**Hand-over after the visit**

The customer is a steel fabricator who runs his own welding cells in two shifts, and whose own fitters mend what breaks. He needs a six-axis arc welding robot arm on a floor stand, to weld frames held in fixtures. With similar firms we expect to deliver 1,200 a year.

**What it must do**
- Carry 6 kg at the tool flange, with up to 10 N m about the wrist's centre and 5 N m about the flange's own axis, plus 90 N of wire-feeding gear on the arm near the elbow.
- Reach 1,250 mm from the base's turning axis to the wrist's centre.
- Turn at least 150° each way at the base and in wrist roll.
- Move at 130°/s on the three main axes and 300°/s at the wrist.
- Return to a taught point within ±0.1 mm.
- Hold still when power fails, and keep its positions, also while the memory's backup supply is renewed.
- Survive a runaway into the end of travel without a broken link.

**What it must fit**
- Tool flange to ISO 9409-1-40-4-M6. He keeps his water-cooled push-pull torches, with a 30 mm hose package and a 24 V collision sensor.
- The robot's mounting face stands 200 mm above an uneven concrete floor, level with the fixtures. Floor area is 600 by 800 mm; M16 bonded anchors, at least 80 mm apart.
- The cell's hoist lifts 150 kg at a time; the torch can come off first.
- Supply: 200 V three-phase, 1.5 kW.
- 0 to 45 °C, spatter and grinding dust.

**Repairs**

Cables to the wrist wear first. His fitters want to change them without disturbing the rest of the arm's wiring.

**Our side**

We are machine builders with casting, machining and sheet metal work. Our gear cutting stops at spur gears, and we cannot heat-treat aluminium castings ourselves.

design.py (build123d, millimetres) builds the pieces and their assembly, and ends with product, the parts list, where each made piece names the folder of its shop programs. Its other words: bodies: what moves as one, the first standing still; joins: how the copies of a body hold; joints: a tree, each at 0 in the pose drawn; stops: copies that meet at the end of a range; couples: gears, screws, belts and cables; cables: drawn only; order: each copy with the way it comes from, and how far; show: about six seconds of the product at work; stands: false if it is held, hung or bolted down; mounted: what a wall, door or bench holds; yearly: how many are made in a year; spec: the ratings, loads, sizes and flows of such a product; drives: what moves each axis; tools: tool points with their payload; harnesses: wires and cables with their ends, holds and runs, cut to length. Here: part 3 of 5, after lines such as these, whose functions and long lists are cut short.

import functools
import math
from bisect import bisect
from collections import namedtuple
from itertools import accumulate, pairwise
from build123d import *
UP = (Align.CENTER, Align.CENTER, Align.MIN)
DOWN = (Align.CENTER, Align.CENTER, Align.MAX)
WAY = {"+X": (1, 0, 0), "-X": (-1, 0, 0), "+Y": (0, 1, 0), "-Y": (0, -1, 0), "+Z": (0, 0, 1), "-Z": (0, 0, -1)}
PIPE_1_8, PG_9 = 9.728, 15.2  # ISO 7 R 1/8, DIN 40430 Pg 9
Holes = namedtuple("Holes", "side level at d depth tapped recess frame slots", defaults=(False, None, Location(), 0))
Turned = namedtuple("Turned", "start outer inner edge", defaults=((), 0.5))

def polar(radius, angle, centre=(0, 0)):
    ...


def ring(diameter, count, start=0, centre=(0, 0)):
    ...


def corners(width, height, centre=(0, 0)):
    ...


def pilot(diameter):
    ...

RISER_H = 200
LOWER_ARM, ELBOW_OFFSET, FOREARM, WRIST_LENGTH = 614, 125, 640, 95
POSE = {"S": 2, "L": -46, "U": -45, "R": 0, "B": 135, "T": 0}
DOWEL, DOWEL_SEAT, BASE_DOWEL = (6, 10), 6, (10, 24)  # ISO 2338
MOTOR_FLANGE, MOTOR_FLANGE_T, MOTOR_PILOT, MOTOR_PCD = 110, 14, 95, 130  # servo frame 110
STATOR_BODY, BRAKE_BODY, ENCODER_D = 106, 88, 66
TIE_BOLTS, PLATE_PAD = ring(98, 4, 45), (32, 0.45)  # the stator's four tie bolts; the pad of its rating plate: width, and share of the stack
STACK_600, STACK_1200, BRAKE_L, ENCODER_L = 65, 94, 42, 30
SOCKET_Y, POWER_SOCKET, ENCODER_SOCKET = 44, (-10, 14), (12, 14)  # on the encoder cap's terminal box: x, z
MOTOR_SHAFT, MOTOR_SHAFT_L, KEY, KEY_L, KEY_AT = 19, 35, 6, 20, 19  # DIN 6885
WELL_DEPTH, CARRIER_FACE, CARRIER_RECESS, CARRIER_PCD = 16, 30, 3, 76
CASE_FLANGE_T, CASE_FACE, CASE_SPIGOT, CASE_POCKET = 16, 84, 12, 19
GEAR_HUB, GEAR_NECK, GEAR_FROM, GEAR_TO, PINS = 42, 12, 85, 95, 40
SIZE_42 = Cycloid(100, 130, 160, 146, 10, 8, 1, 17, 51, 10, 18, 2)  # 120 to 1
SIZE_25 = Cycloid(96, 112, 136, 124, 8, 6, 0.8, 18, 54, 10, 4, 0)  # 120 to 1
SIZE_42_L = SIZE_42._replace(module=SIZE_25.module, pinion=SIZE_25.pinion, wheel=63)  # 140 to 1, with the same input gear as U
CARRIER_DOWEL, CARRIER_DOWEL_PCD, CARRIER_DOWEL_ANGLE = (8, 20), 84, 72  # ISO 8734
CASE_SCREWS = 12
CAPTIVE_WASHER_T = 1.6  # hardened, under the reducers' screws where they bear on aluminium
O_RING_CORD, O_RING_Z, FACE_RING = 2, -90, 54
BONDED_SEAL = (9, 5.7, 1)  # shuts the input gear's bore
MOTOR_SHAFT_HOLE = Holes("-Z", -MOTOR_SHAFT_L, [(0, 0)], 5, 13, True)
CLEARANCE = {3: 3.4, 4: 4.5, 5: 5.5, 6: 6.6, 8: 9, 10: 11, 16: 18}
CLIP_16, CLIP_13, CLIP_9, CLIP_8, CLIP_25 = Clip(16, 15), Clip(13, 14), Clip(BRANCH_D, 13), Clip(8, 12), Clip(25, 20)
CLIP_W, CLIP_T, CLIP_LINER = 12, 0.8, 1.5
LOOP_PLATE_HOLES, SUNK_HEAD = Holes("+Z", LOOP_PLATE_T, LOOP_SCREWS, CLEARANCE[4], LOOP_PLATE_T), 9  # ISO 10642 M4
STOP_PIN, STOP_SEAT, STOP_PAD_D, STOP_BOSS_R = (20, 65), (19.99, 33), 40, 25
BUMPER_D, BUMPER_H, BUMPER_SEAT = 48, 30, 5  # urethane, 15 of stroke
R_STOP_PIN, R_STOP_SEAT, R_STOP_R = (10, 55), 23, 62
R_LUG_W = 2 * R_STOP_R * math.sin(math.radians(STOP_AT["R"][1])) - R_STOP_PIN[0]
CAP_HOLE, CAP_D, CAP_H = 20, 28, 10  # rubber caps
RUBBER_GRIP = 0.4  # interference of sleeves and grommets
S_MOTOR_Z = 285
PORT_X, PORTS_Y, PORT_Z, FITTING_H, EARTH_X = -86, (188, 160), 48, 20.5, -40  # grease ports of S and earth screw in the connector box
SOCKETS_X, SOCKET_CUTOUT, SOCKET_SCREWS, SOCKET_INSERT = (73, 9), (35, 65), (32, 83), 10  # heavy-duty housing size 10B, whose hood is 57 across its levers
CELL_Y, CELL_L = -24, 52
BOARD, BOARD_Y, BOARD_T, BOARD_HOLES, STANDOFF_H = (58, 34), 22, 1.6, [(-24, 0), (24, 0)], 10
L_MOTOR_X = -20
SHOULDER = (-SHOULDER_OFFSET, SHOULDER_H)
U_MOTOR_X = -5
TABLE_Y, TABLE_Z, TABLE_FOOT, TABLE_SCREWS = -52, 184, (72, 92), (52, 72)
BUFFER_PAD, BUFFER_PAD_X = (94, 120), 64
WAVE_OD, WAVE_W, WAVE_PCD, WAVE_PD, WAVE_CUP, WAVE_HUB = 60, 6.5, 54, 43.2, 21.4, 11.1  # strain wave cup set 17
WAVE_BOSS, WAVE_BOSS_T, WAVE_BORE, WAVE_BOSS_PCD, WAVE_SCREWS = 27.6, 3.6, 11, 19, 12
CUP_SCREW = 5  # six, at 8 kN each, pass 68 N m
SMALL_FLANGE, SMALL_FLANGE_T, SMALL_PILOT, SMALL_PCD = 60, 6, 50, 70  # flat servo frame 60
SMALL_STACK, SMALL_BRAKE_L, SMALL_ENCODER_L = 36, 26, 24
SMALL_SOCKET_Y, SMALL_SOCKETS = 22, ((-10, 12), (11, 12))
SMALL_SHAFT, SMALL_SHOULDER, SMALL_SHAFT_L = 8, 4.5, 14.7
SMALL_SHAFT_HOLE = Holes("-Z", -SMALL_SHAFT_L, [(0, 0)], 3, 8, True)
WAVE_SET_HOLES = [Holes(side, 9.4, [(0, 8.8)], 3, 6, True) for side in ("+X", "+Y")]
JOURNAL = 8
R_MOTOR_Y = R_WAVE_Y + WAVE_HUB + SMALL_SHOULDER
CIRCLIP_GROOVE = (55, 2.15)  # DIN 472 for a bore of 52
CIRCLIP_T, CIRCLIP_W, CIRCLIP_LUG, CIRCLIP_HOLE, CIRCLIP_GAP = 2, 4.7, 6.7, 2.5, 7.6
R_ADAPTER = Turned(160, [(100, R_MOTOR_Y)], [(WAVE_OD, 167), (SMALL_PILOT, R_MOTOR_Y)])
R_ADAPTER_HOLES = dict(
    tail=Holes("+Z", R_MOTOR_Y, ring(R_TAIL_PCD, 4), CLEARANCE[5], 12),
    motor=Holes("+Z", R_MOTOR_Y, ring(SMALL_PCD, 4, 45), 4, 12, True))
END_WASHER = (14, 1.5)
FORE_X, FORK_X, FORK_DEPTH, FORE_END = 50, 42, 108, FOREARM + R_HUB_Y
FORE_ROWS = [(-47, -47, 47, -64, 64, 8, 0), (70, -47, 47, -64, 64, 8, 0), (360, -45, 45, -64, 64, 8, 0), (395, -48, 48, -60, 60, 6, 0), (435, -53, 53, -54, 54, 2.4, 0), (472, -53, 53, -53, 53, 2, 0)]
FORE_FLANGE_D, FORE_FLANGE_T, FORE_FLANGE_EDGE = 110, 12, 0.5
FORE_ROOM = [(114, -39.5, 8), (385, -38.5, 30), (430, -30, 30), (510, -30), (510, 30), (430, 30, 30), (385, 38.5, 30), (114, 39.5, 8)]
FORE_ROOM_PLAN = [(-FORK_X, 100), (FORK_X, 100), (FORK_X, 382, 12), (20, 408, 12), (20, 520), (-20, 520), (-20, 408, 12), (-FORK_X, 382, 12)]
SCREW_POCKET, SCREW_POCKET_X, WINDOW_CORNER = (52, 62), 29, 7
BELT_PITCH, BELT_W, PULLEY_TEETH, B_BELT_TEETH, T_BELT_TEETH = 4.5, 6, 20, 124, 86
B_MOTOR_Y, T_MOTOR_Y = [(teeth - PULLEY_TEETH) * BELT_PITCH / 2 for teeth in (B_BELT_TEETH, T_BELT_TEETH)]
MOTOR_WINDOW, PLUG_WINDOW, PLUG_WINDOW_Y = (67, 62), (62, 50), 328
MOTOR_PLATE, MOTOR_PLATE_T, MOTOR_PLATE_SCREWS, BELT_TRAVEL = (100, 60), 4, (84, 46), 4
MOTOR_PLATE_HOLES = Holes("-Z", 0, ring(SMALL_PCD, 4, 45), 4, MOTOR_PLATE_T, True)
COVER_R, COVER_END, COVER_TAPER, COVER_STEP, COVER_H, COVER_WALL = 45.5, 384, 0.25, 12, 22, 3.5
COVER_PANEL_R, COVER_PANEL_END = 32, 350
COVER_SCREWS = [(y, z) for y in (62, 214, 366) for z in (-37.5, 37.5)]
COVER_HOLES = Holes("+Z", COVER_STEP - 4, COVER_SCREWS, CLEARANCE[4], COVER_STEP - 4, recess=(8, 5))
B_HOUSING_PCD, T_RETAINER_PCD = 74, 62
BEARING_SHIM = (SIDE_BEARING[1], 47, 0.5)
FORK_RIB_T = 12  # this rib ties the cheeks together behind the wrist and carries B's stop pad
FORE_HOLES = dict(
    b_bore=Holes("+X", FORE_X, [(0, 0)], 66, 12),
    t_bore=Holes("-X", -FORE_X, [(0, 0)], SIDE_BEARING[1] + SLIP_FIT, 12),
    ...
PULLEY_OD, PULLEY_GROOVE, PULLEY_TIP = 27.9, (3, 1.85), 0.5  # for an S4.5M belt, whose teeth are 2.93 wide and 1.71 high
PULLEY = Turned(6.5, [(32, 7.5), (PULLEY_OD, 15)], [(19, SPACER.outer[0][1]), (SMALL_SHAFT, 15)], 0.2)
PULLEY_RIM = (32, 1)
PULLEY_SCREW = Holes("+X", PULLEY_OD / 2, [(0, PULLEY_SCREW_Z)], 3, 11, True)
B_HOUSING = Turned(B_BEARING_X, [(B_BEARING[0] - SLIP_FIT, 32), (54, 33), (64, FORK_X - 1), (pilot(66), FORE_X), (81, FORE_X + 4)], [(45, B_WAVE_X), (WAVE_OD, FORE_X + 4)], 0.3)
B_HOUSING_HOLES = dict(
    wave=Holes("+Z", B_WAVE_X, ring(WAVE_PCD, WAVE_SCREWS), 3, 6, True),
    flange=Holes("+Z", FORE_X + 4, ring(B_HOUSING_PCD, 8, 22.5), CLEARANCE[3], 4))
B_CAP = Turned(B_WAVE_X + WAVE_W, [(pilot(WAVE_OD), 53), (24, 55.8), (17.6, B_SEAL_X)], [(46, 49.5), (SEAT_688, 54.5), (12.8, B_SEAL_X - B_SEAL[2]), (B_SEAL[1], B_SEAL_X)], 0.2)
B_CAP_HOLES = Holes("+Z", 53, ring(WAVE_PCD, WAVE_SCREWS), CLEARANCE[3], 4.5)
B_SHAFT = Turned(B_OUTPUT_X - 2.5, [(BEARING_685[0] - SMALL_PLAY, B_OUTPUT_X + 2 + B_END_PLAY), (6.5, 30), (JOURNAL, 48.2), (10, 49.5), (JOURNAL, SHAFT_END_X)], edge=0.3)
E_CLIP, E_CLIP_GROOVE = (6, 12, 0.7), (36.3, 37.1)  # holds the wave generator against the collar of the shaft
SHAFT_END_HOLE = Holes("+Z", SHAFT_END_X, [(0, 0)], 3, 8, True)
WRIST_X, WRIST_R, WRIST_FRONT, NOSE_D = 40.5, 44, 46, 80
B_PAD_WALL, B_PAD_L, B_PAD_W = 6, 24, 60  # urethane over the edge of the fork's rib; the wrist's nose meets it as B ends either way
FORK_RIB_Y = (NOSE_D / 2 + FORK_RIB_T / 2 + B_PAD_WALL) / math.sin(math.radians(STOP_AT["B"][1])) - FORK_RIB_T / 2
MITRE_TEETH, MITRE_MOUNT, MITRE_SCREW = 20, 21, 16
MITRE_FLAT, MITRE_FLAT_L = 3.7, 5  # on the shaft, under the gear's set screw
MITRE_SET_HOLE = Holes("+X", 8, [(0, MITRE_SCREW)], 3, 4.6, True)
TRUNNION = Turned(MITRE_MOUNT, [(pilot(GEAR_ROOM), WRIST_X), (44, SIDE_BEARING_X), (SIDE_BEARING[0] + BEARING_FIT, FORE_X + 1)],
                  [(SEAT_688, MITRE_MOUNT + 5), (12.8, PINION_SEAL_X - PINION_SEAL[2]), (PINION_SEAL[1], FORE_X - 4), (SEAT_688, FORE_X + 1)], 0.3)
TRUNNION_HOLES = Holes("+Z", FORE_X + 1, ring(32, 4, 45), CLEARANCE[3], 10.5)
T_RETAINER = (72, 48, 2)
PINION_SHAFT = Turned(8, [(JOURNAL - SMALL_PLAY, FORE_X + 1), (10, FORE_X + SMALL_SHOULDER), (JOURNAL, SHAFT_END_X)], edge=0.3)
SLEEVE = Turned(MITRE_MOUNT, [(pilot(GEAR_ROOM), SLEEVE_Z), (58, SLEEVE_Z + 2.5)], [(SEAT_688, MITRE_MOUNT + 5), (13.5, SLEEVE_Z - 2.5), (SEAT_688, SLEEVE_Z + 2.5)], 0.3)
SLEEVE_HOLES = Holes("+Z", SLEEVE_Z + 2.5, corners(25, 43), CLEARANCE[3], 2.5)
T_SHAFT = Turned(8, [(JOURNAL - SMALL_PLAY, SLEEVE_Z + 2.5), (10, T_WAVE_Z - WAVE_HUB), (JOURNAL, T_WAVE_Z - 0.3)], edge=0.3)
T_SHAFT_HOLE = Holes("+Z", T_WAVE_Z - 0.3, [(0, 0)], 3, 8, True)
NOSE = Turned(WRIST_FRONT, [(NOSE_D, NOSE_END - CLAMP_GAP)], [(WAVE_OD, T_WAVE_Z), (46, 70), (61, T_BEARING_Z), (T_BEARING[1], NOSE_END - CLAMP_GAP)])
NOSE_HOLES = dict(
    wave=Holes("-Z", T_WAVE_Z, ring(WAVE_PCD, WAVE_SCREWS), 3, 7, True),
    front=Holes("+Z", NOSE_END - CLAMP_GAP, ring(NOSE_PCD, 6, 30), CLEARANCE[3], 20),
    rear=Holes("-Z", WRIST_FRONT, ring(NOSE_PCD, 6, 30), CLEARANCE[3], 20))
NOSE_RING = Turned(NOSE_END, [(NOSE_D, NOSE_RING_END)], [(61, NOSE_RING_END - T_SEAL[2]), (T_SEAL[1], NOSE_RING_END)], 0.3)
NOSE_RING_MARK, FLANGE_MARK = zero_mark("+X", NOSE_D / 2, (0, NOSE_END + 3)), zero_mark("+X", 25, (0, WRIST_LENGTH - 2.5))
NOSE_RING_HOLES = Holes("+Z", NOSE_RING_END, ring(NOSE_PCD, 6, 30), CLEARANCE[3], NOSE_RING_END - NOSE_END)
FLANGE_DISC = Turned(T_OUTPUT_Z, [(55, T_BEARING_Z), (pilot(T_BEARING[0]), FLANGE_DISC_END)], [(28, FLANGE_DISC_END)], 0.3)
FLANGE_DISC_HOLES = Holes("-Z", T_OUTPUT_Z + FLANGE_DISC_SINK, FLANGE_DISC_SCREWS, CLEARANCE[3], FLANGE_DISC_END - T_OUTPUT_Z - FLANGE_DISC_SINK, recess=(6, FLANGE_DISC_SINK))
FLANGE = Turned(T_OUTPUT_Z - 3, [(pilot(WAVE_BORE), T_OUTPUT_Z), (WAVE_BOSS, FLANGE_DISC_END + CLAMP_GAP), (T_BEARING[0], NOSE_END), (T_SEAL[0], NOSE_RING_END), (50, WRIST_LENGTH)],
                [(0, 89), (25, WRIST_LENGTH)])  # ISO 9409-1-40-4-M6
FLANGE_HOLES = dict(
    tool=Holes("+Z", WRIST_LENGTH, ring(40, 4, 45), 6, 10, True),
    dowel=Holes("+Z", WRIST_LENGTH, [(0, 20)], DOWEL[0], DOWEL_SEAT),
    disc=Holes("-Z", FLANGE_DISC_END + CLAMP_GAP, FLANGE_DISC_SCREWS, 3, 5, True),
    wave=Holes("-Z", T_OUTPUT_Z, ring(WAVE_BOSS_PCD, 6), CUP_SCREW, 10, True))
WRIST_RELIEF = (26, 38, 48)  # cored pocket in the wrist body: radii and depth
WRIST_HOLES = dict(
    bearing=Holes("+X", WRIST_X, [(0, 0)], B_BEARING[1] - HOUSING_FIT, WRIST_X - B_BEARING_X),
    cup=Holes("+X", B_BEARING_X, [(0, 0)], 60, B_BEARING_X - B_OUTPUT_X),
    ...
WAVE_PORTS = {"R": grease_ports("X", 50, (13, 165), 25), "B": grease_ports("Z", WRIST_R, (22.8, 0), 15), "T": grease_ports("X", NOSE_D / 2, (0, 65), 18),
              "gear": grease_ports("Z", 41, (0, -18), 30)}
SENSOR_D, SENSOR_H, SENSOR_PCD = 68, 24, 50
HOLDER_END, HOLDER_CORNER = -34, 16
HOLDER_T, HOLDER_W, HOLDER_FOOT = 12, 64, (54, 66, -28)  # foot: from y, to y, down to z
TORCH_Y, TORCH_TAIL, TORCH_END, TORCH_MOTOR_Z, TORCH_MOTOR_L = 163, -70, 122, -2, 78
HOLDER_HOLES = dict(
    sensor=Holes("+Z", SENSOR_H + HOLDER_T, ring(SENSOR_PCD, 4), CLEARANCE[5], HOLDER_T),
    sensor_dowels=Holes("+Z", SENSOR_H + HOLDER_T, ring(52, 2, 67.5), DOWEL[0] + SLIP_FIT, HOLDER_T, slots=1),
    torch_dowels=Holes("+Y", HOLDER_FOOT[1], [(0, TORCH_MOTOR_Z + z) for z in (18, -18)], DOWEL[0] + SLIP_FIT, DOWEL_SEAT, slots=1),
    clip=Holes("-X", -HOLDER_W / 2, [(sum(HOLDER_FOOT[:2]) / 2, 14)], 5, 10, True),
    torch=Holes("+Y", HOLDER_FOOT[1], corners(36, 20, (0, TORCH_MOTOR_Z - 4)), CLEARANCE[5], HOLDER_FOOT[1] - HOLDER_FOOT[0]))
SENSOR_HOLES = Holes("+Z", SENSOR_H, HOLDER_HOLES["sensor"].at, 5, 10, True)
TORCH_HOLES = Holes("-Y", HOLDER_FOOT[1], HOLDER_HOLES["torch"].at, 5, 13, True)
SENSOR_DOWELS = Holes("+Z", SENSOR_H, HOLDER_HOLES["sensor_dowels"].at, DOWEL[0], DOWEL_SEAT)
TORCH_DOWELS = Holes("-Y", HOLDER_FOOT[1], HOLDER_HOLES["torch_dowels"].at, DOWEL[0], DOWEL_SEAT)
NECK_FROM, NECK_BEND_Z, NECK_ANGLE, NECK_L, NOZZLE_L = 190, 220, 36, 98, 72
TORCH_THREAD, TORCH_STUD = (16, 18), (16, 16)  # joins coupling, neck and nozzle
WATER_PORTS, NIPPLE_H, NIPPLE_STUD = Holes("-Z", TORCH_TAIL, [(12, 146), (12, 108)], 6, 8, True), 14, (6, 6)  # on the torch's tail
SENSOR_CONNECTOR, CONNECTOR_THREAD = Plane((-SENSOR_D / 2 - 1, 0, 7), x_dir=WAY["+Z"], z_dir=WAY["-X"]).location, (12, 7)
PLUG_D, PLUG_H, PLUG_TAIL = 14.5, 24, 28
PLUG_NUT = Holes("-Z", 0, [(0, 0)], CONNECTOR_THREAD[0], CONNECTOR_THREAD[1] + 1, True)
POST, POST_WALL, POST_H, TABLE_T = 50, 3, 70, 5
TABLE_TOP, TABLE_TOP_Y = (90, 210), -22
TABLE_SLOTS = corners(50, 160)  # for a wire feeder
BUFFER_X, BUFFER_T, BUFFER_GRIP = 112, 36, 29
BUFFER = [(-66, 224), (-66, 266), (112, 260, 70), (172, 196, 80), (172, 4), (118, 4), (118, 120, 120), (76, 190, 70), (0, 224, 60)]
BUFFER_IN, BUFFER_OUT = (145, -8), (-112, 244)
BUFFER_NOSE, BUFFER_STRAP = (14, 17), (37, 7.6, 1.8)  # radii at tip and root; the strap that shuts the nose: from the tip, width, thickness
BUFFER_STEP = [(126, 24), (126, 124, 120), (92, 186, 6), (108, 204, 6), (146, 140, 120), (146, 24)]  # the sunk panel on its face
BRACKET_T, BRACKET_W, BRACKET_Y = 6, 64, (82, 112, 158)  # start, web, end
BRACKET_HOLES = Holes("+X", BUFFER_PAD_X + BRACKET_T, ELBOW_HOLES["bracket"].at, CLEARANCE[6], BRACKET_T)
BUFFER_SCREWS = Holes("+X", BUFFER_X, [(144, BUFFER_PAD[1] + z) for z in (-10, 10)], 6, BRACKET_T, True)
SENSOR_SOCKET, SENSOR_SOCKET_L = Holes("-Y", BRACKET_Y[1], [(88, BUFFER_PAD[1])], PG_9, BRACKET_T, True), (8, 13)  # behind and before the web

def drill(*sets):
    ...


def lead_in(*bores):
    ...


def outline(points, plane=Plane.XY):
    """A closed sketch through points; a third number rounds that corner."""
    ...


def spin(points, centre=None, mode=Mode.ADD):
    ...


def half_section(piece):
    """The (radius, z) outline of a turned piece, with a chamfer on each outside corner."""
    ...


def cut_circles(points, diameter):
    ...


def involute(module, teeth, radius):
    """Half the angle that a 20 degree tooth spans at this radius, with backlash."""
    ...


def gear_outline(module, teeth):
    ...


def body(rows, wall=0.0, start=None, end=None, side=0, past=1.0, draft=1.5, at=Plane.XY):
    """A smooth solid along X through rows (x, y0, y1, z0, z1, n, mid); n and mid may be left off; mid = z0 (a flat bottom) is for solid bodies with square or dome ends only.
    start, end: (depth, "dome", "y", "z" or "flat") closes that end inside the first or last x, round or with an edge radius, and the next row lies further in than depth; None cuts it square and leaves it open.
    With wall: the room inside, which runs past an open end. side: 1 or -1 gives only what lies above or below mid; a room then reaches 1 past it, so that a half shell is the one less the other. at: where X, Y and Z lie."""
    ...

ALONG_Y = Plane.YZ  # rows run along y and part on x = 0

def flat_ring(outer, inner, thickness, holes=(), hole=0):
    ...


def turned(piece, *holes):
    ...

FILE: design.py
def make_r_motor_adapter():
    return turned(R_ADAPTER, *R_ADAPTER_HOLES.values(), *WAVE_PORTS["R"])


def make_end_washer():
    return flat_ring(END_WASHER[0], CLEARANCE[3], END_WASHER[1])


# ================================================================ forearm
def forearm_outside(stock=0):
    with BuildPart() as casting:
        add(body(FORE_ROWS, start=(47, "z"), at=ALONG_Y))
        Box(2 * (FORE_X + stock), 1200, 200, mode=Mode.INTERSECT)
        with BuildPart(Plane((0, FORE_END - FORE_FLANGE_T, 0), z_dir=WAY["+Y"])) as flange:
            Cylinder(FORE_FLANGE_D / 2, FORE_FLANGE_T + stock, align=UP)
            chamfer(flange.edges().sort_by(Axis.Y)[0], FORE_FLANGE_EDGE)
        with BuildSketch(Plane((0, FORE_END - FORE_FLANGE_T, 0), x_dir=WAY["+X"], z_dir=WAY["+Y"])):  # stop lug of R
            SlotCenterPoint((0, R_STOP_R - 15), (0, R_STOP_R), R_LUG_W)
        extrude(amount=FORE_FLANGE_T + stock)
    return casting.part


def forearm_room():
    """The motors' room and the leads' way to the R hub"""
    with BuildPart() as room:
        extrude(outline(FORE_ROOM, Plane.YZ), FORE_X, both=True)
        extrude(outline(FORE_ROOM_PLAN), FORE_X, both=True, mode=Mode.INTERSECT)
        fillet([e for e in room.edges() if (e @ 0.5).Y < 500 and abs((e @ 0.5).X) > 19 and abs((e @ 0.5).Z) > 29], 2)
        with BuildSketch(Plane.YZ.offset(FORK_X - 6), Plane.YZ.offset(-FORK_X)):  # bosses of the covers' screws
            with Locations(*COVER_SCREWS):
                Circle(5)
        extrude(amount=6, mode=Mode.SUBTRACT)
        with BuildSketch(Plane.YZ):
            with Locations((PLUG_WINDOW_Y, 0)):
                RectangleRounded(*PLUG_WINDOW, 10)
        extrude(amount=FORE_X + 10, both=True)
    return room.part


def fork_gap():
    with BuildPart() as gap:
        extrude(outline([(-FORK_X, -80), (FORK_X, -80), (FORK_X, FORK_DEPTH, 12), (-FORK_X, FORK_DEPTH, 12)]), 60, both=True)
        with BuildSketch(Plane.YZ):
            with Locations((FORK_DEPTH, 0)):
                SlotOverall(2 * (FORK_DEPTH - FORK_RIB_Y), FORK_RIB_T)
        extrude(amount=FORK_X, both=True, mode=Mode.SUBTRACT)
    return gap.part


def make_forearm():
    with BuildPart() as forearm:
        add(forearm_outside())
        add(forearm_room(), mode=Mode.SUBTRACT)
        add(fork_gap(), mode=Mode.SUBTRACT)
        with BuildSketch(Plane.YZ):
            with Locations((B_MOTOR_Y, 0), (T_MOTOR_Y, 0)):
                RectangleRounded(*MOTOR_WINDOW, WINDOW_CORNER)
        extrude(amount=FORE_X + 10, both=True, mode=Mode.SUBTRACT)
        with BuildSketch(Plane.YZ.offset(SCREW_POCKET_X), Plane.YZ.offset(-SCREW_POCKET_X - 30)):
            with Locations((FORE_END - FORE_FLANGE_T - SCREW_POCKET[0] / 2, 0)):
                RectangleRounded(*SCREW_POCKET, WINDOW_CORNER)
        extrude(amount=30, mode=Mode.SUBTRACT)
        drill(*FORE_HOLES.values())
        lead_in(*(FORE_HOLES[name] for name in ("b_bore", "t_bore", "recess")))
    return forearm.part


def cover_shape(inset=0, below=0):
    """The dished cover as a solid: a low tray under a long raised panel. With an inset, the room inside it."""
    with BuildPart() as dish:
        for radius, end, corner, top, edge in ((COVER_R, COVER_END, 14, COVER_STEP, 5), (COVER_PANEL_R, COVER_PANEL_END, 24, COVER_H, 8)):
            with BuildPart() as step:
                with BuildSketch(Plane.XY.offset(-below)) as plan:
                    with BuildLine():
                        nose = CenterArc((0, 0), radius - inset, 90 - COVER_TAPER, 180 + 2 * COVER_TAPER)
                        high = (nose @ 0).Y - (end - inset - (nose @ 0).X) * math.tan(math.radians(COVER_TAPER))
                        Polyline(nose @ 1, (end - inset, -high), (end - inset, high), nose @ 0)
                    make_face()
                    fillet(plan.vertices().group_by(Axis.X)[-1], corner - inset)
                extrude(amount=top - inset + below)
                draft(step.faces().filter_by(Plane.XY, reverse=True), Plane.XY, 2)
                fillet(step.edges().group_by(Axis.Z)[-1], edge - inset)
        if not inset:
            fillet(dish.edges(Select.NEW), 1.5)
    return dish.part


def cover_room(stock=0):
    with BuildPart() as room:
        add(cover_shape(COVER_WALL, stock))
        with BuildSketch(Plane.XY.offset(COVER_STEP)):  # bosses of the screws
            with Locations(*[(y, z + math.copysign(5, z)) for y, z in COVER_SCREWS]):
                SlotCenterToCenter(10, 11, rotation=90)
        extrude(amount=-COVER_STEP - stock, taper=2.5, mode=Mode.SUBTRACT)
    return room.part


def make_forearm_cover():
    with BuildPart() as cover:
        add(cover_shape())
        add(cover_room(), mode=Mode.SUBTRACT)
        drill(COVER_HOLES)
    return cover.part


def make_motor_plate():
    with BuildPart() as plate:
        with BuildSketch():
            RectangleRounded(*MOTOR_PLATE, 5)
            Circle(SMALL_PILOT / 2 + 0.15, mode=Mode.SUBTRACT)
            with Locations(*corners(*MOTOR_PLATE_SCREWS)):  # slots to tension the belt
                SlotCenterToCenter(BELT_TRAVEL, CLEARANCE[4], mode=Mode.SUBTRACT)
        extrude(amount=MOTOR_PLATE_T)
        drill(MOTOR_PLATE_HOLES)
    return plate.part


def groove_flank():
    """One side of a pulley's groove on +x: the centres of its root and of the tooth's rounded tip, where these meet, and where the tip meets the rim."""
    (width, depth), rim = PULLEY_GROOVE, PULLEY_OD / 2
    root, reach, apart = Vector(rim - depth + width / 2, 0), rim - PULLEY_TIP, width / 2 + PULLEY_TIP
    tip = Vector(polar(reach, math.degrees(math.acos((reach ** 2 + root.X ** 2 - apart ** 2) / (2 * reach * root.X)))))
    return root, tip, root + (tip - root) * (width / 2 / apart), tip * (rim / reach)


def make_pulley():
    _, _, flank, crest = groove_flank()
    with BuildSketch() as groove:
        with BuildLine():
            RadiusArc((PULLEY_OD / 2 - PULLEY_GROOVE[1], 0), flank, PULLEY_GROOVE[0] / 2)
            RadiusArc(flank, crest, -PULLEY_TIP)
            Polyline(crest, crest * 1.1, (crest.X * 1.1, 0))
            mirror(about=Plane.XZ)
        make_face()
    with BuildPart() as pulley:
        spin(half_section(PULLEY))
        with BuildSketch(Plane.XY.offset(PULLEY.outer[0][1])):
            with PolarLocations(0, PULLEY_TEETH):
                add(groove.sketch)
        extrude(amount=10, mode=Mode.SUBTRACT)
        drill(PULLEY_SCREW)
    return pulley.part


def make_pulley_rim():
    return flat_ring(PULLEY_RIM[0], CLEARANCE[3], PULLEY_RIM[1])


# ================================================================ wrist
def make_b_housing():
    return turned(B_HOUSING, *B_HOUSING_HOLES.values())


def make_b_cap():
    return turned(B_CAP, B_CAP_HOLES)


def make_b_shaft():
    low, high = E_CLIP_GROOVE
    with BuildPart() as shaft:
        add(turned(B_SHAFT, SHAFT_END_HOLE))
        spin([(E_CLIP[0] / 2, low), (JOURNAL, low), (JOURNAL, high), (E_CLIP[0] / 2, high)], mode=Mode.SUBTRACT)
    return shaft.part


def mitre_shaft(piece, hole):
    with BuildPart() as shaft:
        add(turned(piece, hole))
        with Locations((MITRE_FLAT, 0, MITRE_SCREW)):
            Box(1, JOURNAL, MITRE_FLAT_L, align=(Align.MIN, Align.CENTER, Align.CENTER), mode=Mode.SUBTRACT)
    return shaft.part


def make_trunnion():
    return turned(TRUNNION, TRUNNION_HOLES)


def make_bearing_retainer():
    return flat_ring(*T_RETAINER, ring(T_RETAINER_PCD, 4, 45), CLEARANCE[3])


def make_pinion_shaft():
    return mitre_shaft(PINION_SHAFT, SHAFT_END_HOLE)


def wrist_outside(stock=0):
    with BuildPart() as casting:
        Cylinder(WRIST_R, 2 * (WRIST_X + stock), rotation=(0, 90, 0))
        with Locations(Plane.XZ):
            Cylinder(NOSE_D / 2, WRIST_FRONT + stock, align=UP)
    return casting.part


def wrist_relief():
    inner, outer, depth = WRIST_RELIEF
    with BuildPart() as pocket:
        with BuildSketch(Plane.YZ.offset(depth - WRIST_X)):
            with BuildLine(mode=Mode.PRIVATE):
                middle = CenterArc((0, 0), (inner + outer) / 2, -105, 210)
            SlotArc(middle, outer - inner)
        extrude(amount=-depth - 10)
        fillet(pocket.edges().group_by(Axis.X)[-1], 3)
    return pocket.part


def make_wrist_body():
    with BuildPart() as wrist:
        add(wrist_outside())
        add(wrist_relief(), mode=Mode.SUBTRACT)
        drill(*WRIST_HOLES.values(), *WAVE_PORTS["B"], *WAVE_PORTS["gear"])
        lead_in(*(WRIST_HOLES[name] for name in ("bearing", "pinion", "recess", "gear")))
    return wrist.part


def make_t_sleeve():
    return turned(SLEEVE, SLEEVE_HOLES)


def make_t_shaft():
    return mitre_shaft(T_SHAFT, T_SHAFT_HOLE)

def make_wrist_nose():
    return turned(NOSE, *NOSE_HOLES.values(), *WAVE_PORTS["T"])


def make_nose_ring():
    return turned(NOSE_RING, NOSE_RING_HOLES, NOSE_RING_MARK)


def make_flange_disc():
    return turned(FLANGE_DISC, FLANGE_DISC_HOLES)


def make_tool_flange():
    return turned(FLANGE, *FLANGE_HOLES.values(), FLANGE_MARK)


# ================================================================ brackets of the welding gear
def make_torch_holder():
    near, far, low = HOLDER_FOOT
    with BuildPart() as holder:
        half = HOLDER_W / 2
        extrude(outline([(-half, HOLDER_END, HOLDER_CORNER), (half, HOLDER_END, HOLDER_CORNER), (half, far), (-half, far)], Plane.XY.offset(SENSOR_H)), HOLDER_T)
        with Locations((0, (near + far) / 2, low)):
            Box(HOLDER_W, far - near, SENSOR_H - low, align=UP)
        drill(*HOLDER_HOLES.values())
    return holder.part


def make_table_foot():
    with BuildPart() as foot:
        with BuildSketch():
            RectangleRounded(*TABLE_FOOT, 8)
            cut_circles(corners(*TABLE_SCREWS), CLEARANCE[6])
        extrude(amount=TABLE_T)
    return foot.part


def make_table_post():
    with BuildPart() as post:
        with BuildSketch():
            RectangleRounded(POST, POST, 2 * POST_WALL)
            RectangleRounded(POST - 2 * POST_WALL, POST - 2 * POST_WALL, POST_WALL, mode=Mode.SUBTRACT)
        extrude(amount=POST_H)
    return post.part


def make_table_top():
    with BuildPart() as top:
        with BuildSketch():
            RectangleRounded(*TABLE_TOP, 6)
            with Locations(*TABLE_SLOTS):
                SlotCenterToCenter(14, CLEARANCE[8], rotation=90, mode=Mode.SUBTRACT)
            cut_circles([*corners(*TABLE_SCREWS, (0, -TABLE_TOP_Y)), (0, -TABLE_TOP_Y)], 12)  # ways for the driver, and the post's vent
        extrude(amount=TABLE_T)
    return top.part


def make_buffer_bracket():
    start, web, end = BRACKET_Y
    low, high, t = BUFFER_PAD_X, BUFFER_X, BRACKET_T
    with BuildPart() as bracket:
        extrude(outline([(low, start), (low + t, start), (low + t, web, t), (high, web, 2 * t), (high, end), (high - t, end), (high - t, web + t, t), (low, web + t, 2 * t)],
                        Plane.XY.offset(BUFFER_PAD[1])), BRACKET_W / 2, both=True)
        drill(BUFFER_SCREWS, SENSOR_SOCKET, BRACKET_HOLES)
    return bracket.part


# ================================================================ bought: fasteners and small parts
def socket(top, across, depth):
    with BuildSketch(Plane.XY.offset(top), mode=Mode.PRIVATE) as hexagon:
        RegularPolygon(across / 2, 6, major_radius=False)
    extrude(hexagon.sketch, -depth, mode=Mode.SUBTRACT)


@functools.cache
def make_screw(name):
    """A screw by its name, such as ISO4762 M4x12"""
    standard, size = name.split(" M")
    d, length = map(int, size.split("x"))
    tip = min(0.12 * d, 0.6)
    shank = [(0, -length), (d / 2 - tip, -length), (d / 2, tip - length), (d / 2, 0)]
    with BuildPart() as screw:
        if standard == "ISO4762":
            head, key = {3: (5.5, 2.5), 4: (7, 3), 5: (8.5, 4), 6: (10, 5), 8: (13, 6), 10: (16, 8), 16: (24, 14)}[d]
            spin([*shank, (head / 2, 0), (head / 2, 0.9 * d), (0.45 * head, d), (0, d)])
            socket(d, key, 0.55 * d)
        elif standard == "ISO10644":
            with Locations((0, 0, CAPTIVE_WASHER_T)):
                add(make_screw(f"ISO4762 M{size}"))
            Cylinder(d, CAPTIVE_WASHER_T, align=UP)
        elif standard == "ISO7380":
            spin([*shank, (0.95 * d, 0), (0.95 * d, 0.08 * d), (0.86 * d, 0.22 * d), (0.42 * d + 0.3, 0.55 * d), (0, 0.55 * d)])
            socket(0.55 * d, d / 2 + 0.5, 0.35 * d)
        elif standard == "ISO10642":
            spin([*shank[:3], (d / 2, (d - SUNK_HEAD) / 2), (SUNK_HEAD / 2, 0), (0, 0)])
            socket(0, d / 2 + 0.5, 0.4 * d)
        elif standard == "ISO4017":
            spin([*shank, (0, 0)])
            with BuildSketch():
                RegularPolygon(5, 6, major_radius=False)
            extrude(amount=4)
        else:
            spin([*shank, (0, 0)])
            socket(0, d / 2, d / 2)
    return screw.part


def make_washer_m16():
    return flat_ring(30, 17, 3)


def make_nut_m5():
    with BuildPart() as nut:
        with BuildSketch():
            RegularPolygon(4, 6, major_radius=False)
        extrude(amount=4.7)
        spin(half_section(Turned(0, [(9.3, 4.7)], edge=0.6)), mode=Mode.INTERSECT)
        Hole(2.5)
    return nut.part


def make_dowel(size=DOWEL):
    return turned(Turned(0, [size], edge=0.6))


def make_key():
    with BuildPart() as key:
        with BuildSketch():
            SlotOverall(KEY_L, KEY)
        extrude(amount=KEY)
    return key.part


def make_grease_plug():
    with BuildPart() as plug:
        spin(half_section(Turned(-8, [(PIPE_1_8, 0)])))
        socket(0, 5, 4)
    return plug.part


def make_eye_bolt():
    with BuildPart() as bolt:
        spin([(0, -17), (5, -17), (5, 0), (12.5, 0), (12.5, 3), (7, 8), (0, 8)])
        with Locations((0, 0, 23)):
            Torus(17.5, 5, rotation=(90, 0, 0))
    return bolt.part


def make_bumper():
    """Urethane with a moulded-in steel washer under the screw's head."""
    with BuildPart() as pad:
        spin([(4.5, 0), (BUMPER_D / 2, 0), (BUMPER_D / 2 - 1, BUMPER_H, 3), (7.5, BUMPER_H), (7.5, BUMPER_SEAT), (4.5, BUMPER_SEAT)])
    return pad.part


def make_rubber_cap():
    plug = (CAP_HOLE + RUBBER_GRIP) / 2
    with BuildPart() as cap:
        spin([(0, 2), (plug - 3, 2), (plug - 3, -7), (plug, -7, 1), (plug, 0), (CAP_D / 2, 0), (CAP_D / 2 - 1, CAP_H, 3), (0, CAP_H)])
    return cap.part


def make_stop_pin():
    return turned(Turned(0, [STOP_PIN], edge=2))


def make_stop_pad():
    return flat_ring(STOP_PAD_D, STOP_PIN[0] - RUBBER_GRIP, STOP_PIN[1] - STOP_SEAT[1])


def make_b_stop_pad():
    """A U-shaped profile; the middle of the rib's round edge is its origin, and the rib runs toward +x."""
    outer = FORK_RIB_T / 2 + B_PAD_WALL
    with BuildPart() as pad:
        with BuildSketch():
            Circle(outer)
            Rectangle(B_PAD_L, 2 * outer, align=(Align.MIN, Align.CENTER))
            Circle(FORK_RIB_T / 2, mode=Mode.SUBTRACT)
            Rectangle(B_PAD_L, FORK_RIB_T, align=(Align.MIN, Align.CENTER), mode=Mode.SUBTRACT)
        extrude(amount=B_PAD_W / 2, both=True)
    return pad.part


def make_bonded_seal():
    return flat_ring(*BONDED_SEAL)


def make_e_clip():
    groove, outer, thickness = E_CLIP
    with BuildPart() as clip:
        add(flat_ring(outer, groove, thickness))
        Box(outer, 5.3, 2, align=(Align.MIN, Align.CENTER, Align.MIN), mode=Mode.SUBTRACT)
    return clip.part


def make_circlip():
    outer = CIRCLIP_GROOVE[0] / 2
    reach, across = outer - CIRCLIP_LUG + CIRCLIP_HOLE, CIRCLIP_GAP / 2 + CIRCLIP_HOLE
    turn = math.degrees(math.asin(across / reach))
    with BuildPart() as clip:
        with BuildSketch() as flat:
            Circle(outer + CIRCLIP_W)
            cut_circles([(0, -0.2 * CIRCLIP_W)], 2 * outer - 1.6 * CIRCLIP_W)
            with Locations(Rot(0, 0, turn) * Pos(-CIRCLIP_GAP / 4, -outer)):
                Rectangle(2 * CIRCLIP_HOLE + CIRCLIP_GAP / 2, 2 * CIRCLIP_LUG)
            mirror(about=Plane.YZ)
            Circle(outer, mode=Mode.INTERSECT)
            Rectangle(CIRCLIP_GAP, 2 * outer, align=(Align.CENTER, Align.MAX), mode=Mode.SUBTRACT)
            fillet(flat.vertices(), 0.2 * CIRCLIP_W)
            cut_circles([polar(reach, side * turn - 90) for side in (-1, 1)], CIRCLIP_HOLE)
        extrude(amount=CIRCLIP_T)
    return clip.part


def make_bearing_shim():
    return flat_ring(*BEARING_SHIM)


def make_hose_fitting():
    with BuildPart() as fitting:
        spin(half_section(Turned(-6, [(PIPE_1_8, 1.5), (11.8, FITTING_H - 2.5), (10, FITTING_H)])))
        with BuildSketch(Plane.XY.offset(1.5)):
            RegularPolygon(6.5, 6, major_radius=False)
        extrude(amount=5)
        drill(Holes("+Z", 4, [(0, 0)], 4.5, 10, recess=(6.2, FITTING_H)))
    return fitting.part


def make_standoff():
    with BuildPart() as standoff:
        with BuildSketch():
            RegularPolygon(2.75, 6, major_radius=False, rotation=30)
            Circle(1.5, mode=Mode.SUBTRACT)
        extrude(amount=STANDOFF_H)
    return standoff.part


def clip_axis(clip):
    return -clip.reach, 0, clip.d / 2 + CLIP_LINER + CLIP_T


@functools.cache
def make_clip(clip):
    """A rubber-lined P-clip, drawn shut; its screw stands at the origin."""
    x, _, z = clip_axis(clip)
    with BuildPart() as band:
        with BuildSketch(Plane.XZ):
            with Locations((x, z)):
                Circle(z)
            with Locations((x, 0)):
                Rectangle(clip.reach + 6, 2 * CLIP_T, align=Align.MIN)
            cut_circles([(x, z)], clip.d)
        extrude(amount=CLIP_W / 2, both=True)
        Hole(2.65)
    return band.part


def cable_bush(hole, bore, length):
    return turned(Turned(-length, [(hole + RUBBER_GRIP, 0), (hole + 4, 2.5)], [(bore, 2.5)], 0.6))


def shaft_seal(shaft, outer, width):
    r, h = shaft / 2, (outer - shaft) / 2
    case = [(0.93, 0), (1, 0.1), (1, 0.9), (0.93, 1), (0.76, 1), (0.72, 0.95), (0.72, 0.28)]
    lip = [(0.3, 0.28), (0.25, 0.42), (0.3, 0.56), (0.36, 0.88), (0.23, 0.95), (0, 0.72), (0.2, 0.28), (0.22, 0)]
    with BuildPart() as seal:
        spin([(r + a * h, b * width) for a, b in case] + [(r + a * width, b * width) for a, b in lip])
    return seal.part


def o_ring(bore):
    with BuildPart() as cord:
        Torus(bore / 2 + O_RING_CORD / 2, O_RING_CORD / 2)
    return cord.part


@functools.cache
def bearing_ring(size, outer):
    bore, outside, width = size
    split, mid, row = (bore + outside) / 4, width / 2, (outside - bore) / 9
    with BuildPart() as race:
        if outer:
            r = split + 0.15
            spin([(r, 0), (outside / 2, 0, 0.3), (outside / 2, width, 0.3), (r, width), (r, mid + row), (r + row, mid), (r, mid - row)])
        else:
            r = split - 0.15
            spin([(bore / 2, 0, 0.3), (r, 0), (r, mid - row), (split + row, mid), (r, mid + row), (r, width), (bore / 2, width, 0.3)])
    return race.part


def miniature_ring(size, outer):
    bore, outside, width = size
    with BuildPart() as race:
        if outer:
            Cylinder(outside / 2, width, align=UP)
            chamfer(race.edges().filter_by(GeomType.CIRCLE), 0.3)
            Hole((bore + 0.375 * (outside - bore)) / 2)
        else:
            Cylinder((bore + 0.32 * (outside - bore)) / 2, width, align=UP)
            Hole(bore / 2)
    return race.part


# ================================================================ bought: servo motors, their insides
def octagon(across, low, high):
    with BuildSketch(Plane.XY.offset(low), mode=Mode.PRIVATE) as section_:
        RegularPolygon(across / 2, 8, major_radius=False, rotation=22.5)
        fillet(section_.vertices(), across / 6)
    return extrude(section_.sketch, high - low)


def motor_stator(stack):
    with BuildPart() as stator:
        with BuildSketch():
            Rectangle(MOTOR_FLANGE, MOTOR_FLANGE)
            Circle(MOTOR_PCD / 2 + 8, mode=Mode.INTERSECT)
            cut_circles(ring(MOTOR_PCD, 4, 45), CLEARANCE[8])
        extrude(amount=MOTOR_FLANGE_T)
        octagon(STATOR_BODY - 3, MOTOR_FLANGE_T, stack)
        octagon(STATOR_BODY, MOTOR_FLANGE_T, MOTOR_FLANGE_T + 10)
        octagon(STATOR_BODY, stack - 12, stack)
        chamfer(stator.edges().group_by(Axis.Z)[-1], 4)
        with Locations((-STATOR_BODY / 2, 0, stack / 2 + 6)):
            Box(4, PLATE_PAD[0], PLATE_PAD[1] * (stack - 12))
        with Locations(*[(*p, stack - 8) for p in TIE_BOLTS]):
            Cylinder(5, 8, align=UP, mode=Mode.SUBTRACT)
            Cylinder(3.5, 4, align=UP)
        with BuildSketch(Plane.XY.offset(stack - 4)):
            with Locations(*TIE_BOLTS):
                RegularPolygon(1.5, 6, major_radius=False)
        extrude(amount=-2, mode=Mode.SUBTRACT)
        Cylinder(pilot(MOTOR_PILOT) / 2, 4, align=DOWN)
        spin([(0, -4), (10.05, -4), (10.05, 12), (30, 12), (30, stack - 8), (10.05, stack - 8), (10.05, stack), (0, stack)], mode=Mode.SUBTRACT)
    return stator.part


def make_motor_brake():
    with BuildPart() as brake:
        octagon(BRAKE_BODY, 0, BRAKE_L)
        fillet(brake.edges().group_by(Axis.Z)[-1], 5)
        spin([(0, 0), (33, 0), (33, 8), (10.05, 8), (10.05, BRAKE_L), (0, BRAKE_L)], mode=Mode.SUBTRACT)
    return brake.part


def make_motor_encoder():
    with BuildPart() as encoder:
        spin([(22, 0), (ENCODER_D / 2 + 1, 0), (ENCODER_D / 2, ENCODER_L, 5), (0, ENCODER_L), (0, 12), (22, 12)])
        with BuildPart() as terminal_box:
            with Locations((0, SOCKET_Y - 10, 0)):
                Box(46, 20, ENCODER_L - 3, align=UP)
            fillet(terminal_box.edges().filter_by(Axis.Z), 4)
    return encoder.part


def motor_rotor(stack):
    top = stack + BRAKE_L
    with BuildPart() as rotor:
        spin(half_section(Turned(-MOTOR_SHAFT_L, [(MOTOR_SHAFT - 0.01, -4), (20, 14), (58, stack - 10), (20, stack + 2), (64, stack + 6), (20, top + 4), (40, top + 6)])))
        with BuildSketch(Plane.YZ.offset(KEY)):
            with Locations((0, -KEY_AT)):
                SlotOverall(KEY_L, KEY, rotation=90)
        extrude(amount=KEY, mode=Mode.SUBTRACT)
        drill(MOTOR_SHAFT_HOLE)
    return rotor.part


def make_wrist_motor_stator():
    with BuildPart() as stator:
        with BuildSketch():
            RectangleRounded(SMALL_FLANGE, SMALL_FLANGE, 6)
            cut_circles(ring(SMALL_PCD, 4, 45), CLEARANCE[4])
        extrude(amount=SMALL_FLANGE_T)
        octagon(SMALL_FLANGE - 2, SMALL_FLANGE_T, SMALL_STACK)
        Cylinder(pilot(SMALL_PILOT) / 2, 2.5, align=DOWN)
        spin([(0, -3), (5.05, -3), (5.05, 6), (17, 6), (17, SMALL_STACK - 5), (5.05, SMALL_STACK - 5), (5.05, SMALL_STACK), (0, SMALL_STACK)], mode=Mode.SUBTRACT)
    return stator.part


def make_wrist_motor_brake():
    return turned(Turned(0, [(56, SMALL_BRAKE_L)], [(42, 5), (10.1, SMALL_BRAKE_L)], 1))


def make_wrist_motor_encoder():
    with BuildPart() as encoder:
        spin([(16, 0), (27, 0), (26, SMALL_ENCODER_L, 3), (0, SMALL_ENCODER_L), (0, 9), (16, 9)])
        with Locations((0, SMALL_SOCKET_Y, 0)):  # the flat with the two sockets
            Box(44, 11, SMALL_ENCODER_L - 1, align=UP)
        with Locations((0, SMALL_SOCKET_Y + 10, 0)):
            Box(60, 20, SMALL_ENCODER_L, align=UP, mode=Mode.SUBTRACT)
    return encoder.part


def make_wrist_motor_rotor():
    top = SMALL_STACK + SMALL_BRAKE_L
    return turned(Turned(-SMALL_SHAFT_L, [(JOURNAL, -SMALL_SHOULDER), (10, 7), (33, SMALL_STACK - 6), (10, SMALL_STACK + 1), (40, SMALL_STACK + 4), (10, top + 3), (28, top + 4.5)], edge=0.3), SMALL_SHAFT_HOLE)


# ================================================================ bought: reducers, belts and gears
def case_holes(size, tapped):
    return Holes("-Z", -CASE_FACE, ring(size.pcd, CASE_SCREWS, 15), size.case_screw if tapped else CLEARANCE[size.case_screw], CASE_FLANGE_T, tapped)


def carrier_holes(size):
    return Holes("+Z", -CARRIER_FACE, ring(CARRIER_PCD, size.screws, size.first_screw), size.carrier_screw, 19, True)


def carrier_dowels(size):
    return Holes("+Z", -CARRIER_FACE, ring(CARRIER_DOWEL_PCD, size.dowels, CARRIER_DOWEL_ANGLE), CARRIER_DOWEL[0], CARRIER_DOWEL[1] / 2)


def crank_distance(size):
    return size.module * (size.pinion + size.wheel) / 2


def cycloid_case(size, tapped):
    r, end, flange = pilot(size.body) / 2, -CASE_FACE - CASE_SPIGOT, CASE_FLANGE_T - CASE_FACE
    groove, bore = size.body / 2 - 1.6, size.carrier / 2 + 0.2
    with BuildPart() as case:
        spin([(r - 3.6, end), (r - 0.6, end), (r, end + 1), (r, O_RING_Z - 1.4), (groove, O_RING_Z - 1.4), (groove, O_RING_Z + 1.4), (r, O_RING_Z + 1.4), (r, -CASE_FACE),
              (size.flange / 2, -CASE_FACE), (size.flange / 2, flange, 1), (r, flange), (r, -37, 1), (bore, -37), (bore, -51.8), (bore + 4, -51.8), (bore + 4, -76.2), (bore, -76.2),
              (bore, -CASE_FACE), (r - 3.6, -CASE_FACE)])
        drill(case_holes(size, tapped))
    return case.part


def cycloid_carrier(size):
    r, groove = size.carrier / 2, FACE_RING / 2
    with BuildPart() as carrier:
        spin([(17, -CARRIER_FACE - 2), (groove - 2, -CARRIER_FACE - 2), (groove - 2, -CARRIER_FACE),
              (groove - 0.3, -CARRIER_FACE), (groove - 0.3, -CARRIER_FACE - 1.6), (groove + 2.4, -CARRIER_FACE - 1.6), (groove + 2.4, -CARRIER_FACE), (pilot(size.carrier) / 2, -CARRIER_FACE, 0.5),
              (pilot(size.carrier) / 2, -52), (r + 4.15, -52), (r + 4.15, -76), (r, -76), (r, -CASE_FACE), (11, -CASE_FACE), (11, -45), (17, -45)])
        drill(carrier_holes(size), carrier_dowels(size), Holes("-Z", -CASE_FACE, ring(2 * crank_distance(size), 2), 12.05, 26))
    return carrier.part


def crank_gear(size):
    with BuildPart() as crank:
        extrude(Plane.XY.offset(1 - GEAR_TO) * gear_outline(size.module, size.wheel), GEAR_TO - GEAR_FROM - 2)
        with Locations((0, 0, 1 - GEAR_TO)):
            Cylinder(6, 35, align=UP)
    return crank.part


def make_circular_spline():
    return turned(Turned(0, [(WAVE_OD - 0.02, WAVE_W)], [(WAVE_PD + 0.1, WAVE_W)]), Holes("+Z", WAVE_W, ring(WAVE_PCD, WAVE_SCREWS), 3.5, WAVE_W))


def make_flexspline():
    r, low = WAVE_PD / 2 - 0.15, -WAVE_CUP
    with BuildPart() as cup:
        spin([(WAVE_BORE / 2, low, 0.3), (WAVE_BOSS / 2, low), (WAVE_BOSS / 2, low + 1), (r, low + 1, 2), (r, WAVE_W), (r - 0.7, WAVE_W), (r - 0.7, low + 1.6, 1.4),
              (WAVE_BOSS / 2, low + 1.6), (WAVE_BOSS / 2, low + WAVE_BOSS_T), (WAVE_BORE / 2, low + WAVE_BOSS_T)])
        with Locations(*ring(WAVE_BOSS_PCD, 6)):
            Hole(CLEARANCE[CUP_SCREW] / 2)
    return cup.part


def make_wave_generator():
    r, top = WAVE_PD / 2 - 1.1, WAVE_W - 0.3
    with BuildPart() as plug:
        spin([(SMALL_SHAFT / 2, 0, 0.3), (r, 0), (r, top), (r - 1.6, top), (r - 1.6, 4), (r - 4, 4), (r - 4, top), (9.4, top), (9.4, WAVE_HUB), (SMALL_SHAFT / 2, WAVE_HUB, 0.3)])
        drill(*WAVE_SET_HOLES)
    return plug.part


def timing_belt(teeth):
    """Round two equal pulleys, the first at the origin and the second on +x."""
    r, run = PULLEY_TEETH * BELT_PITCH / (2 * math.pi), (teeth - PULLEY_TEETH) * BELT_PITCH / 2

    def point(s, radius):
        lap, s = divmod(s, run + math.pi * r)
        x, y = (s, radius) if s < run else polar(radius, 90 - math.degrees((s - run) / r), (run, 0))
        return (run - x, -y) if lap else (x, y)
    land = PULLEY_OD / 2 + 0.08
    tooth = [(-1.46, 0), (-1.12, 1), (-0.5, 1.71), (0.5, 1.71), (1.12, 1), (1.46, 0)]  # S4.5M
    with BuildPart() as belt:
        with BuildSketch():
            with Locations((run / 2, 0)):
                SlotCenterToCenter(run, 2 * r + 1.6)
            add(outline([point((k + 0.5) * BELT_PITCH + u, land - h) for k in range(teeth) for u, h in tooth]), mode=Mode.SUBTRACT)
        extrude(amount=BELT_W)
    return belt.part


def make_mitre_gear():
    """Module 1, with the cone's apex at the origin."""
    pitch, virtual = MITRE_TEETH / 2, MITRE_TEETH * math.sqrt(2)
    flank = [polar(virtual / 2 + h, 180 / virtual - involute(1, virtual, virtual / 2 + h) + 0.15) for h in (-1.25, -0.6, 0, 0.6, 1.4)]
    heel = [Vector(pitch + (u - virtual / 2) / math.sqrt(2), v, pitch - (u - virtual / 2) / math.sqrt(2)) for u, v in flank + [(u, -v) for u, v in flank[::-1]]]
    gap = Solid.make_loft([Wire.make_polygon([p * f for p in heel]) for f in (0.55, 1.1)], ruled=True)
    with BuildPart() as gear:
        spin([(4, 7.4), (5.6, 7.4), (7, 6), (10.7, 9.3), (8.8, 11.2), (8, 11.2), (8, MITRE_MOUNT - 1), (5.25, MITRE_MOUNT - 1), (5.25, MITRE_MOUNT), (4, MITRE_MOUNT)])
        with PolarLocations(0, MITRE_TEETH):
            add(gap, mode=Mode.SUBTRACT)
        drill(MITRE_SET_HOLE)
    return gear.part


# ================================================================ bought: sockets, battery and welding gear
def make_base_socket():
    with BuildPart() as housing:
        with BuildSketch():
            RectangleRounded(43, 93, 4)
            cut_circles(corners(*SOCKET_SCREWS), CLEARANCE[4])
        extrude(amount=4)
        with BuildSketch():
            RectangleRounded(43, 73, 5)
            RectangleRounded(36, 66, 3, mode=Mode.SUBTRACT)
        extrude(amount=28)
        with Locations((0, 0, -SOCKET_INSERT)):
            Box(32, 58, SOCKET_INSERT + 22, align=UP)
        with Locations((0, 0, 22)):
            with GridLocations(4.5, 7, 6, 7):
                Hole(0.8, 8)
        with Locations((0, 20, 18), (0, -20, 18)):  # pegs for the hood's levers
            Cylinder(3, 49, rotation=(0, 90, 0))
    return housing.part


def make_sensor_socket():
    back, front = SENSOR_SOCKET_L
    with BuildPart() as shell:
        spin(half_section(Turned(-back, [(PG_9, 0), (13, front)])))
        with BuildSketch():
            RegularPolygon(9, 6, major_radius=False)
        extrude(amount=4)
        drill(Holes("+Z", front, ring(5, 4, 45), 1.2, 6))
    return shell.part


def make_battery():
    return turned(Turned(-CELL_L / 2, [(CLIP_25.d, CELL_L / 2)], edge=1))


def make_collision_sensor():
    shell = Turned(-4, [(pilot(25), 0), (SENSOR_D, SENSOR_H - 10), (SENSOR_D - 10, SENSOR_H - 7), (SENSOR_D - 4, SENSOR_H)], edge=1)
    with BuildPart() as sensor:
        add(turned(shell, Holes("+Z", 8, FLANGE_HOLES["tool"].at, CLEARANCE[6], 8, recess=(11, SENSOR_H)), Holes("-Z", 0, FLANGE_HOLES["dowel"].at, DOWEL[0] + 0.03, 5), SENSOR_HOLES, SENSOR_DOWELS))
        with Locations(SENSOR_CONNECTOR):
            add(turned(Turned(-4, [(11, 0), CONNECTOR_THREAD], edge=0.3)))
    return sensor.part


def make_cord_plug():
    with BuildPart() as plug:
        add(turned(Turned(0, [(PLUG_D, 10), (PLUG_D - 2, PLUG_H)], edge=0.6), PLUG_NUT))
        with Locations(Plane((0, 0, PLUG_H - PLUG_D / 2), z_dir=WAY["+Y"])):
            Cone(5.8, 5, PLUG_TAIL, align=UP)
    return plug.part


def make_torch_motor():
    with BuildPart() as motor:
        with BuildSketch(Plane.XZ.offset(-HOLDER_FOOT[1])):
            with Locations((0, TORCH_MOTOR_Z)):
                RectangleRounded(54, 54, 5)
        extrude(amount=-TORCH_MOTOR_L)
        with Locations(*[(x, HOLDER_FOOT[1] + 9 + 10 * k, TORCH_MOTOR_Z) for x in (-27, 27) for k in range(7)]):  # cooling ribs
            Box(3, 2, 60, mode=Mode.SUBTRACT)
        drill(TORCH_HOLES, TORCH_DOWELS)
    return motor.part


def torch_thread(z, y=0, side="+Z"):
    return Holes(side, z, [(0, y)], *TORCH_THREAD, True)


def make_torch_body():
    face, back = HOLDER_FOOT[1] + TORCH_MOTOR_L, TORCH_MOTOR_Z - 27
    with BuildPart() as drive:
        extrude(outline([(face, back), (face, 24), (TORCH_Y + 22, 24, 16), (TORCH_Y + 22, TORCH_TAIL, 16), (100, TORCH_TAIL, 30), (70, back - 20, 10), (70, back)], Plane.YZ), 23, both=True)
        fillet(drive.edges().filter_by(Axis.X, reverse=True), 8)
        with Locations((0, TORCH_Y, 0)):
            add(spin([(0, 0), (19, 0), (19, 26), (23, 34, 10), (21, TORCH_END - 14, 30), (15, TORCH_END, 3), (0, TORCH_END)], mode=Mode.PRIVATE))
        drill(torch_thread(TORCH_END, TORCH_Y), WATER_PORTS)
    return drive.part


def make_water_nipple():
    with BuildPart() as nipple:
        spin(half_section(Turned(-NIPPLE_STUD[1], [(NIPPLE_STUD[0], 0), (8, NIPPLE_H - 6), (10, NIPPLE_H)])))
        with BuildSketch():
            RegularPolygon(5.5, 6, major_radius=False)
        extrude(amount=5)
    return nipple.part


def make_torch_coupling():
    d, length = TORCH_STUD
    with BuildPart() as coupling:
        spin(half_section(Turned(TORCH_END - length, [(d, TORCH_END), (24, TORCH_END + 16), (38, TORCH_END + 40), (28, NECK_FROM - 12), (22, NECK_FROM)], edge=1)))
        drill(torch_thread(NECK_FROM), Holes("+Z", TORCH_END + 40, ring(43, 8), 10, 24))  # the nut's grip flutes
        with Locations(Plane((0, 0, TORCH_END + 8), z_dir=WAY["+Y"])):  # the neck's locking screw
            add(turned(Turned(0, [(6, 24), (14, 36)], edge=1.5)))
    return coupling.part


def make_torch_neck():
    with BuildPart() as neck:
        with BuildLine(Plane.YZ) as path:
            FilletPolyline((0, NECK_FROM), (0, NECK_BEND_Z), polar(NECK_L, 90 + NECK_ANGLE, (0, NECK_BEND_Z)), radius=60)
        with BuildSketch(Plane.XY.offset(NECK_FROM)):
            Circle(9)
        sweep(path=path.line)
        with Locations(Pos(0, 0, NECK_FROM) * FLIP, NECK_END):
            Cylinder(TORCH_STUD[0] / 2, TORCH_STUD[1], align=UP)
    return neck.part


def make_torch_nozzle():
    with BuildPart() as nozzle:
        spin([(0, 0), (11, 0, 1), (11, 8), (12.5, 8), (12.5, 24), (11.5, 24), (11.5, 25), (12, 25), (12, NOZZLE_L - 24), (9, NOZZLE_L), (7.5, NOZZLE_L), (9, NOZZLE_L - 26), (3.5, NOZZLE_L - 26), (2.5, NOZZLE_L - 1), (0, NOZZLE_L - 1)])
        drill(torch_thread(0, side="-Z"))
    return nozzle.part


def make_wire_buffer():
    middle = BUFFER_X + BUFFER_T / 2
    with BuildPart() as buffer:
        extrude(outline(BUFFER, Plane.YZ.offset(BUFFER_X)), BUFFER_T)
        fillet(buffer.edges().filter_by(Axis.X, reverse=True), 6)
        extrude(outline(BUFFER_STEP, Plane.YZ.offset(BUFFER_X + BUFFER_T)), -2, mode=Mode.SUBTRACT)
        with BuildSketch(Plane.YZ.offset(middle)):  # seam of the two shells
            add(offset(outline(BUFFER), 1, mode=Mode.PRIVATE))
            add(offset(outline(BUFFER), -1, mode=Mode.PRIVATE), mode=Mode.SUBTRACT)
        extrude(amount=0.5, both=True, mode=Mode.SUBTRACT)
        with Locations(Plane((middle, *BUFFER_OUT), z_dir=WAY["+Y"])):
            Cone(*BUFFER_NOSE, BUFFER[0][0] - BUFFER_OUT[0], align=UP)
        with Locations((middle, *BUFFER_IN)):
            Cylinder(16, 14, align=UP)
        drill(Holes("+X", BUFFER_X + BUFFER_GRIP, BUFFER_SCREWS.at, CLEARANCE[6], BUFFER_GRIP, recess=(11, BUFFER_T)))
    return buffer.part


def make_buffer_strap():
    (tip, root), (start, width, thickness) = BUFFER_NOSE, BUFFER_STRAP
    inside = [(tip + (root - tip) * z / (BUFFER[0][0] - BUFFER_OUT[0]), z) for z in (start, start + width)]
    with BuildPart() as strap:
        spin(inside + [(r + thickness, z) for r, z in inside[::-1]])
        with Locations((0, -root - 2.5, start + width / 2)):
            Box(8, 5, width)
    return strap.part


# ================================================================ frames of the links and drives
RIGHT, LEFT = Plane((0, 0, 0), x_dir=WAY["+Y"], z_dir=WAY["-X"]).location, Plane.YZ.location  # z to the robot's side, x along the link's y
FLIP = Rot(180, 0, 0)
BASE = Pos(0, 0, RISER_H)
TURRET = BASE * Rot(0, 0, POSE["S"])
ARM = TURRET * Pos(0, *SHOULDER) * Rot(POSE["L"], 0, 0)
ELBOW = ARM * Pos(0, 0, LOWER_ARM) * Rot(-POSE["U"], 0, 0)
FORE = ELBOW * Pos(0, -FOREARM, ELBOW_OFFSET) * Rot(0, POSE["R"], 0)
WRIST = FORE * Rot(POSE["B"], 0, 0)
T_AXIS = WRIST * Rot(90, 0, 0)
T_OUT = T_AXIS * Rot(0, 0, POSE["T"])
TOOL = T_OUT * Pos(0, 0, WRIST_LENGTH)
TORCH = TOOL * Pos(0, TORCH_Y, 0)
NECK_END = Pos(0, 0, NECK_BEND_Z) * Rot(NECK_ANGLE, 0, 0) * Pos(0, 0, NECK_L)
DRIVE = {"S": TURRET * Pos(0, 0, S_MOTOR_Z), "L": TURRET * Pos(L_MOTOR_X, *SHOULDER) * Rot(0, 90, 0), "U": ELBOW * Pos(U_MOTOR_X, 0, 0) * Rot(0, 90, 0)}
CASE = {"S": BASE * Pos(0, 0, S_MOTOR_Z), "L": ARM * Pos(L_MOTOR_X, 0, 0) * Rot(0, 90, 0), "U": ARM * Pos(U_MOTOR_X, 0, LOWER_ARM) * Rot(0, 90, 0)}
SIZE = {"S": SIZE_42, "L": SIZE_42_L, "U": SIZE_25}
STACK = {"S": STACK_600, "L": STACK_1200, "U": STACK_600}
R_AXIS = ELBOW * Pos(0, 0, ELBOW_OFFSET) * Rot(-90, 0, 0)
R_OUT = R_AXIS * Rot(0, 0, POSE["R"])
SIDE = {"B": FORE * LEFT, "T": FORE * RIGHT}
PINION = WRIST * RIGHT
MOTOR_Y = {"B": B_MOTOR_Y, "T": T_MOTOR_Y}
PLATE = {a: SIDE[a] * Pos(MOTOR_Y[a], 0, FORE_X) for a in "BT"}
DRIVE |= {"R": R_AXIS * Pos(0, 0, R_MOTOR_Y) * Rot(0, 0, -90)} | {a: PLATE[a] * FLIP * Rot(0, 0, -90) for a in "BT"}
ENCODER = {a: DRIVE[a] * Pos(0, 0, STACK[a] + BRAKE_L) for a in "SLU"} | {a: DRIVE[a] * Pos(0, 0, SMALL_STACK + SMALL_BRAKE_L) for a in "RBT"}
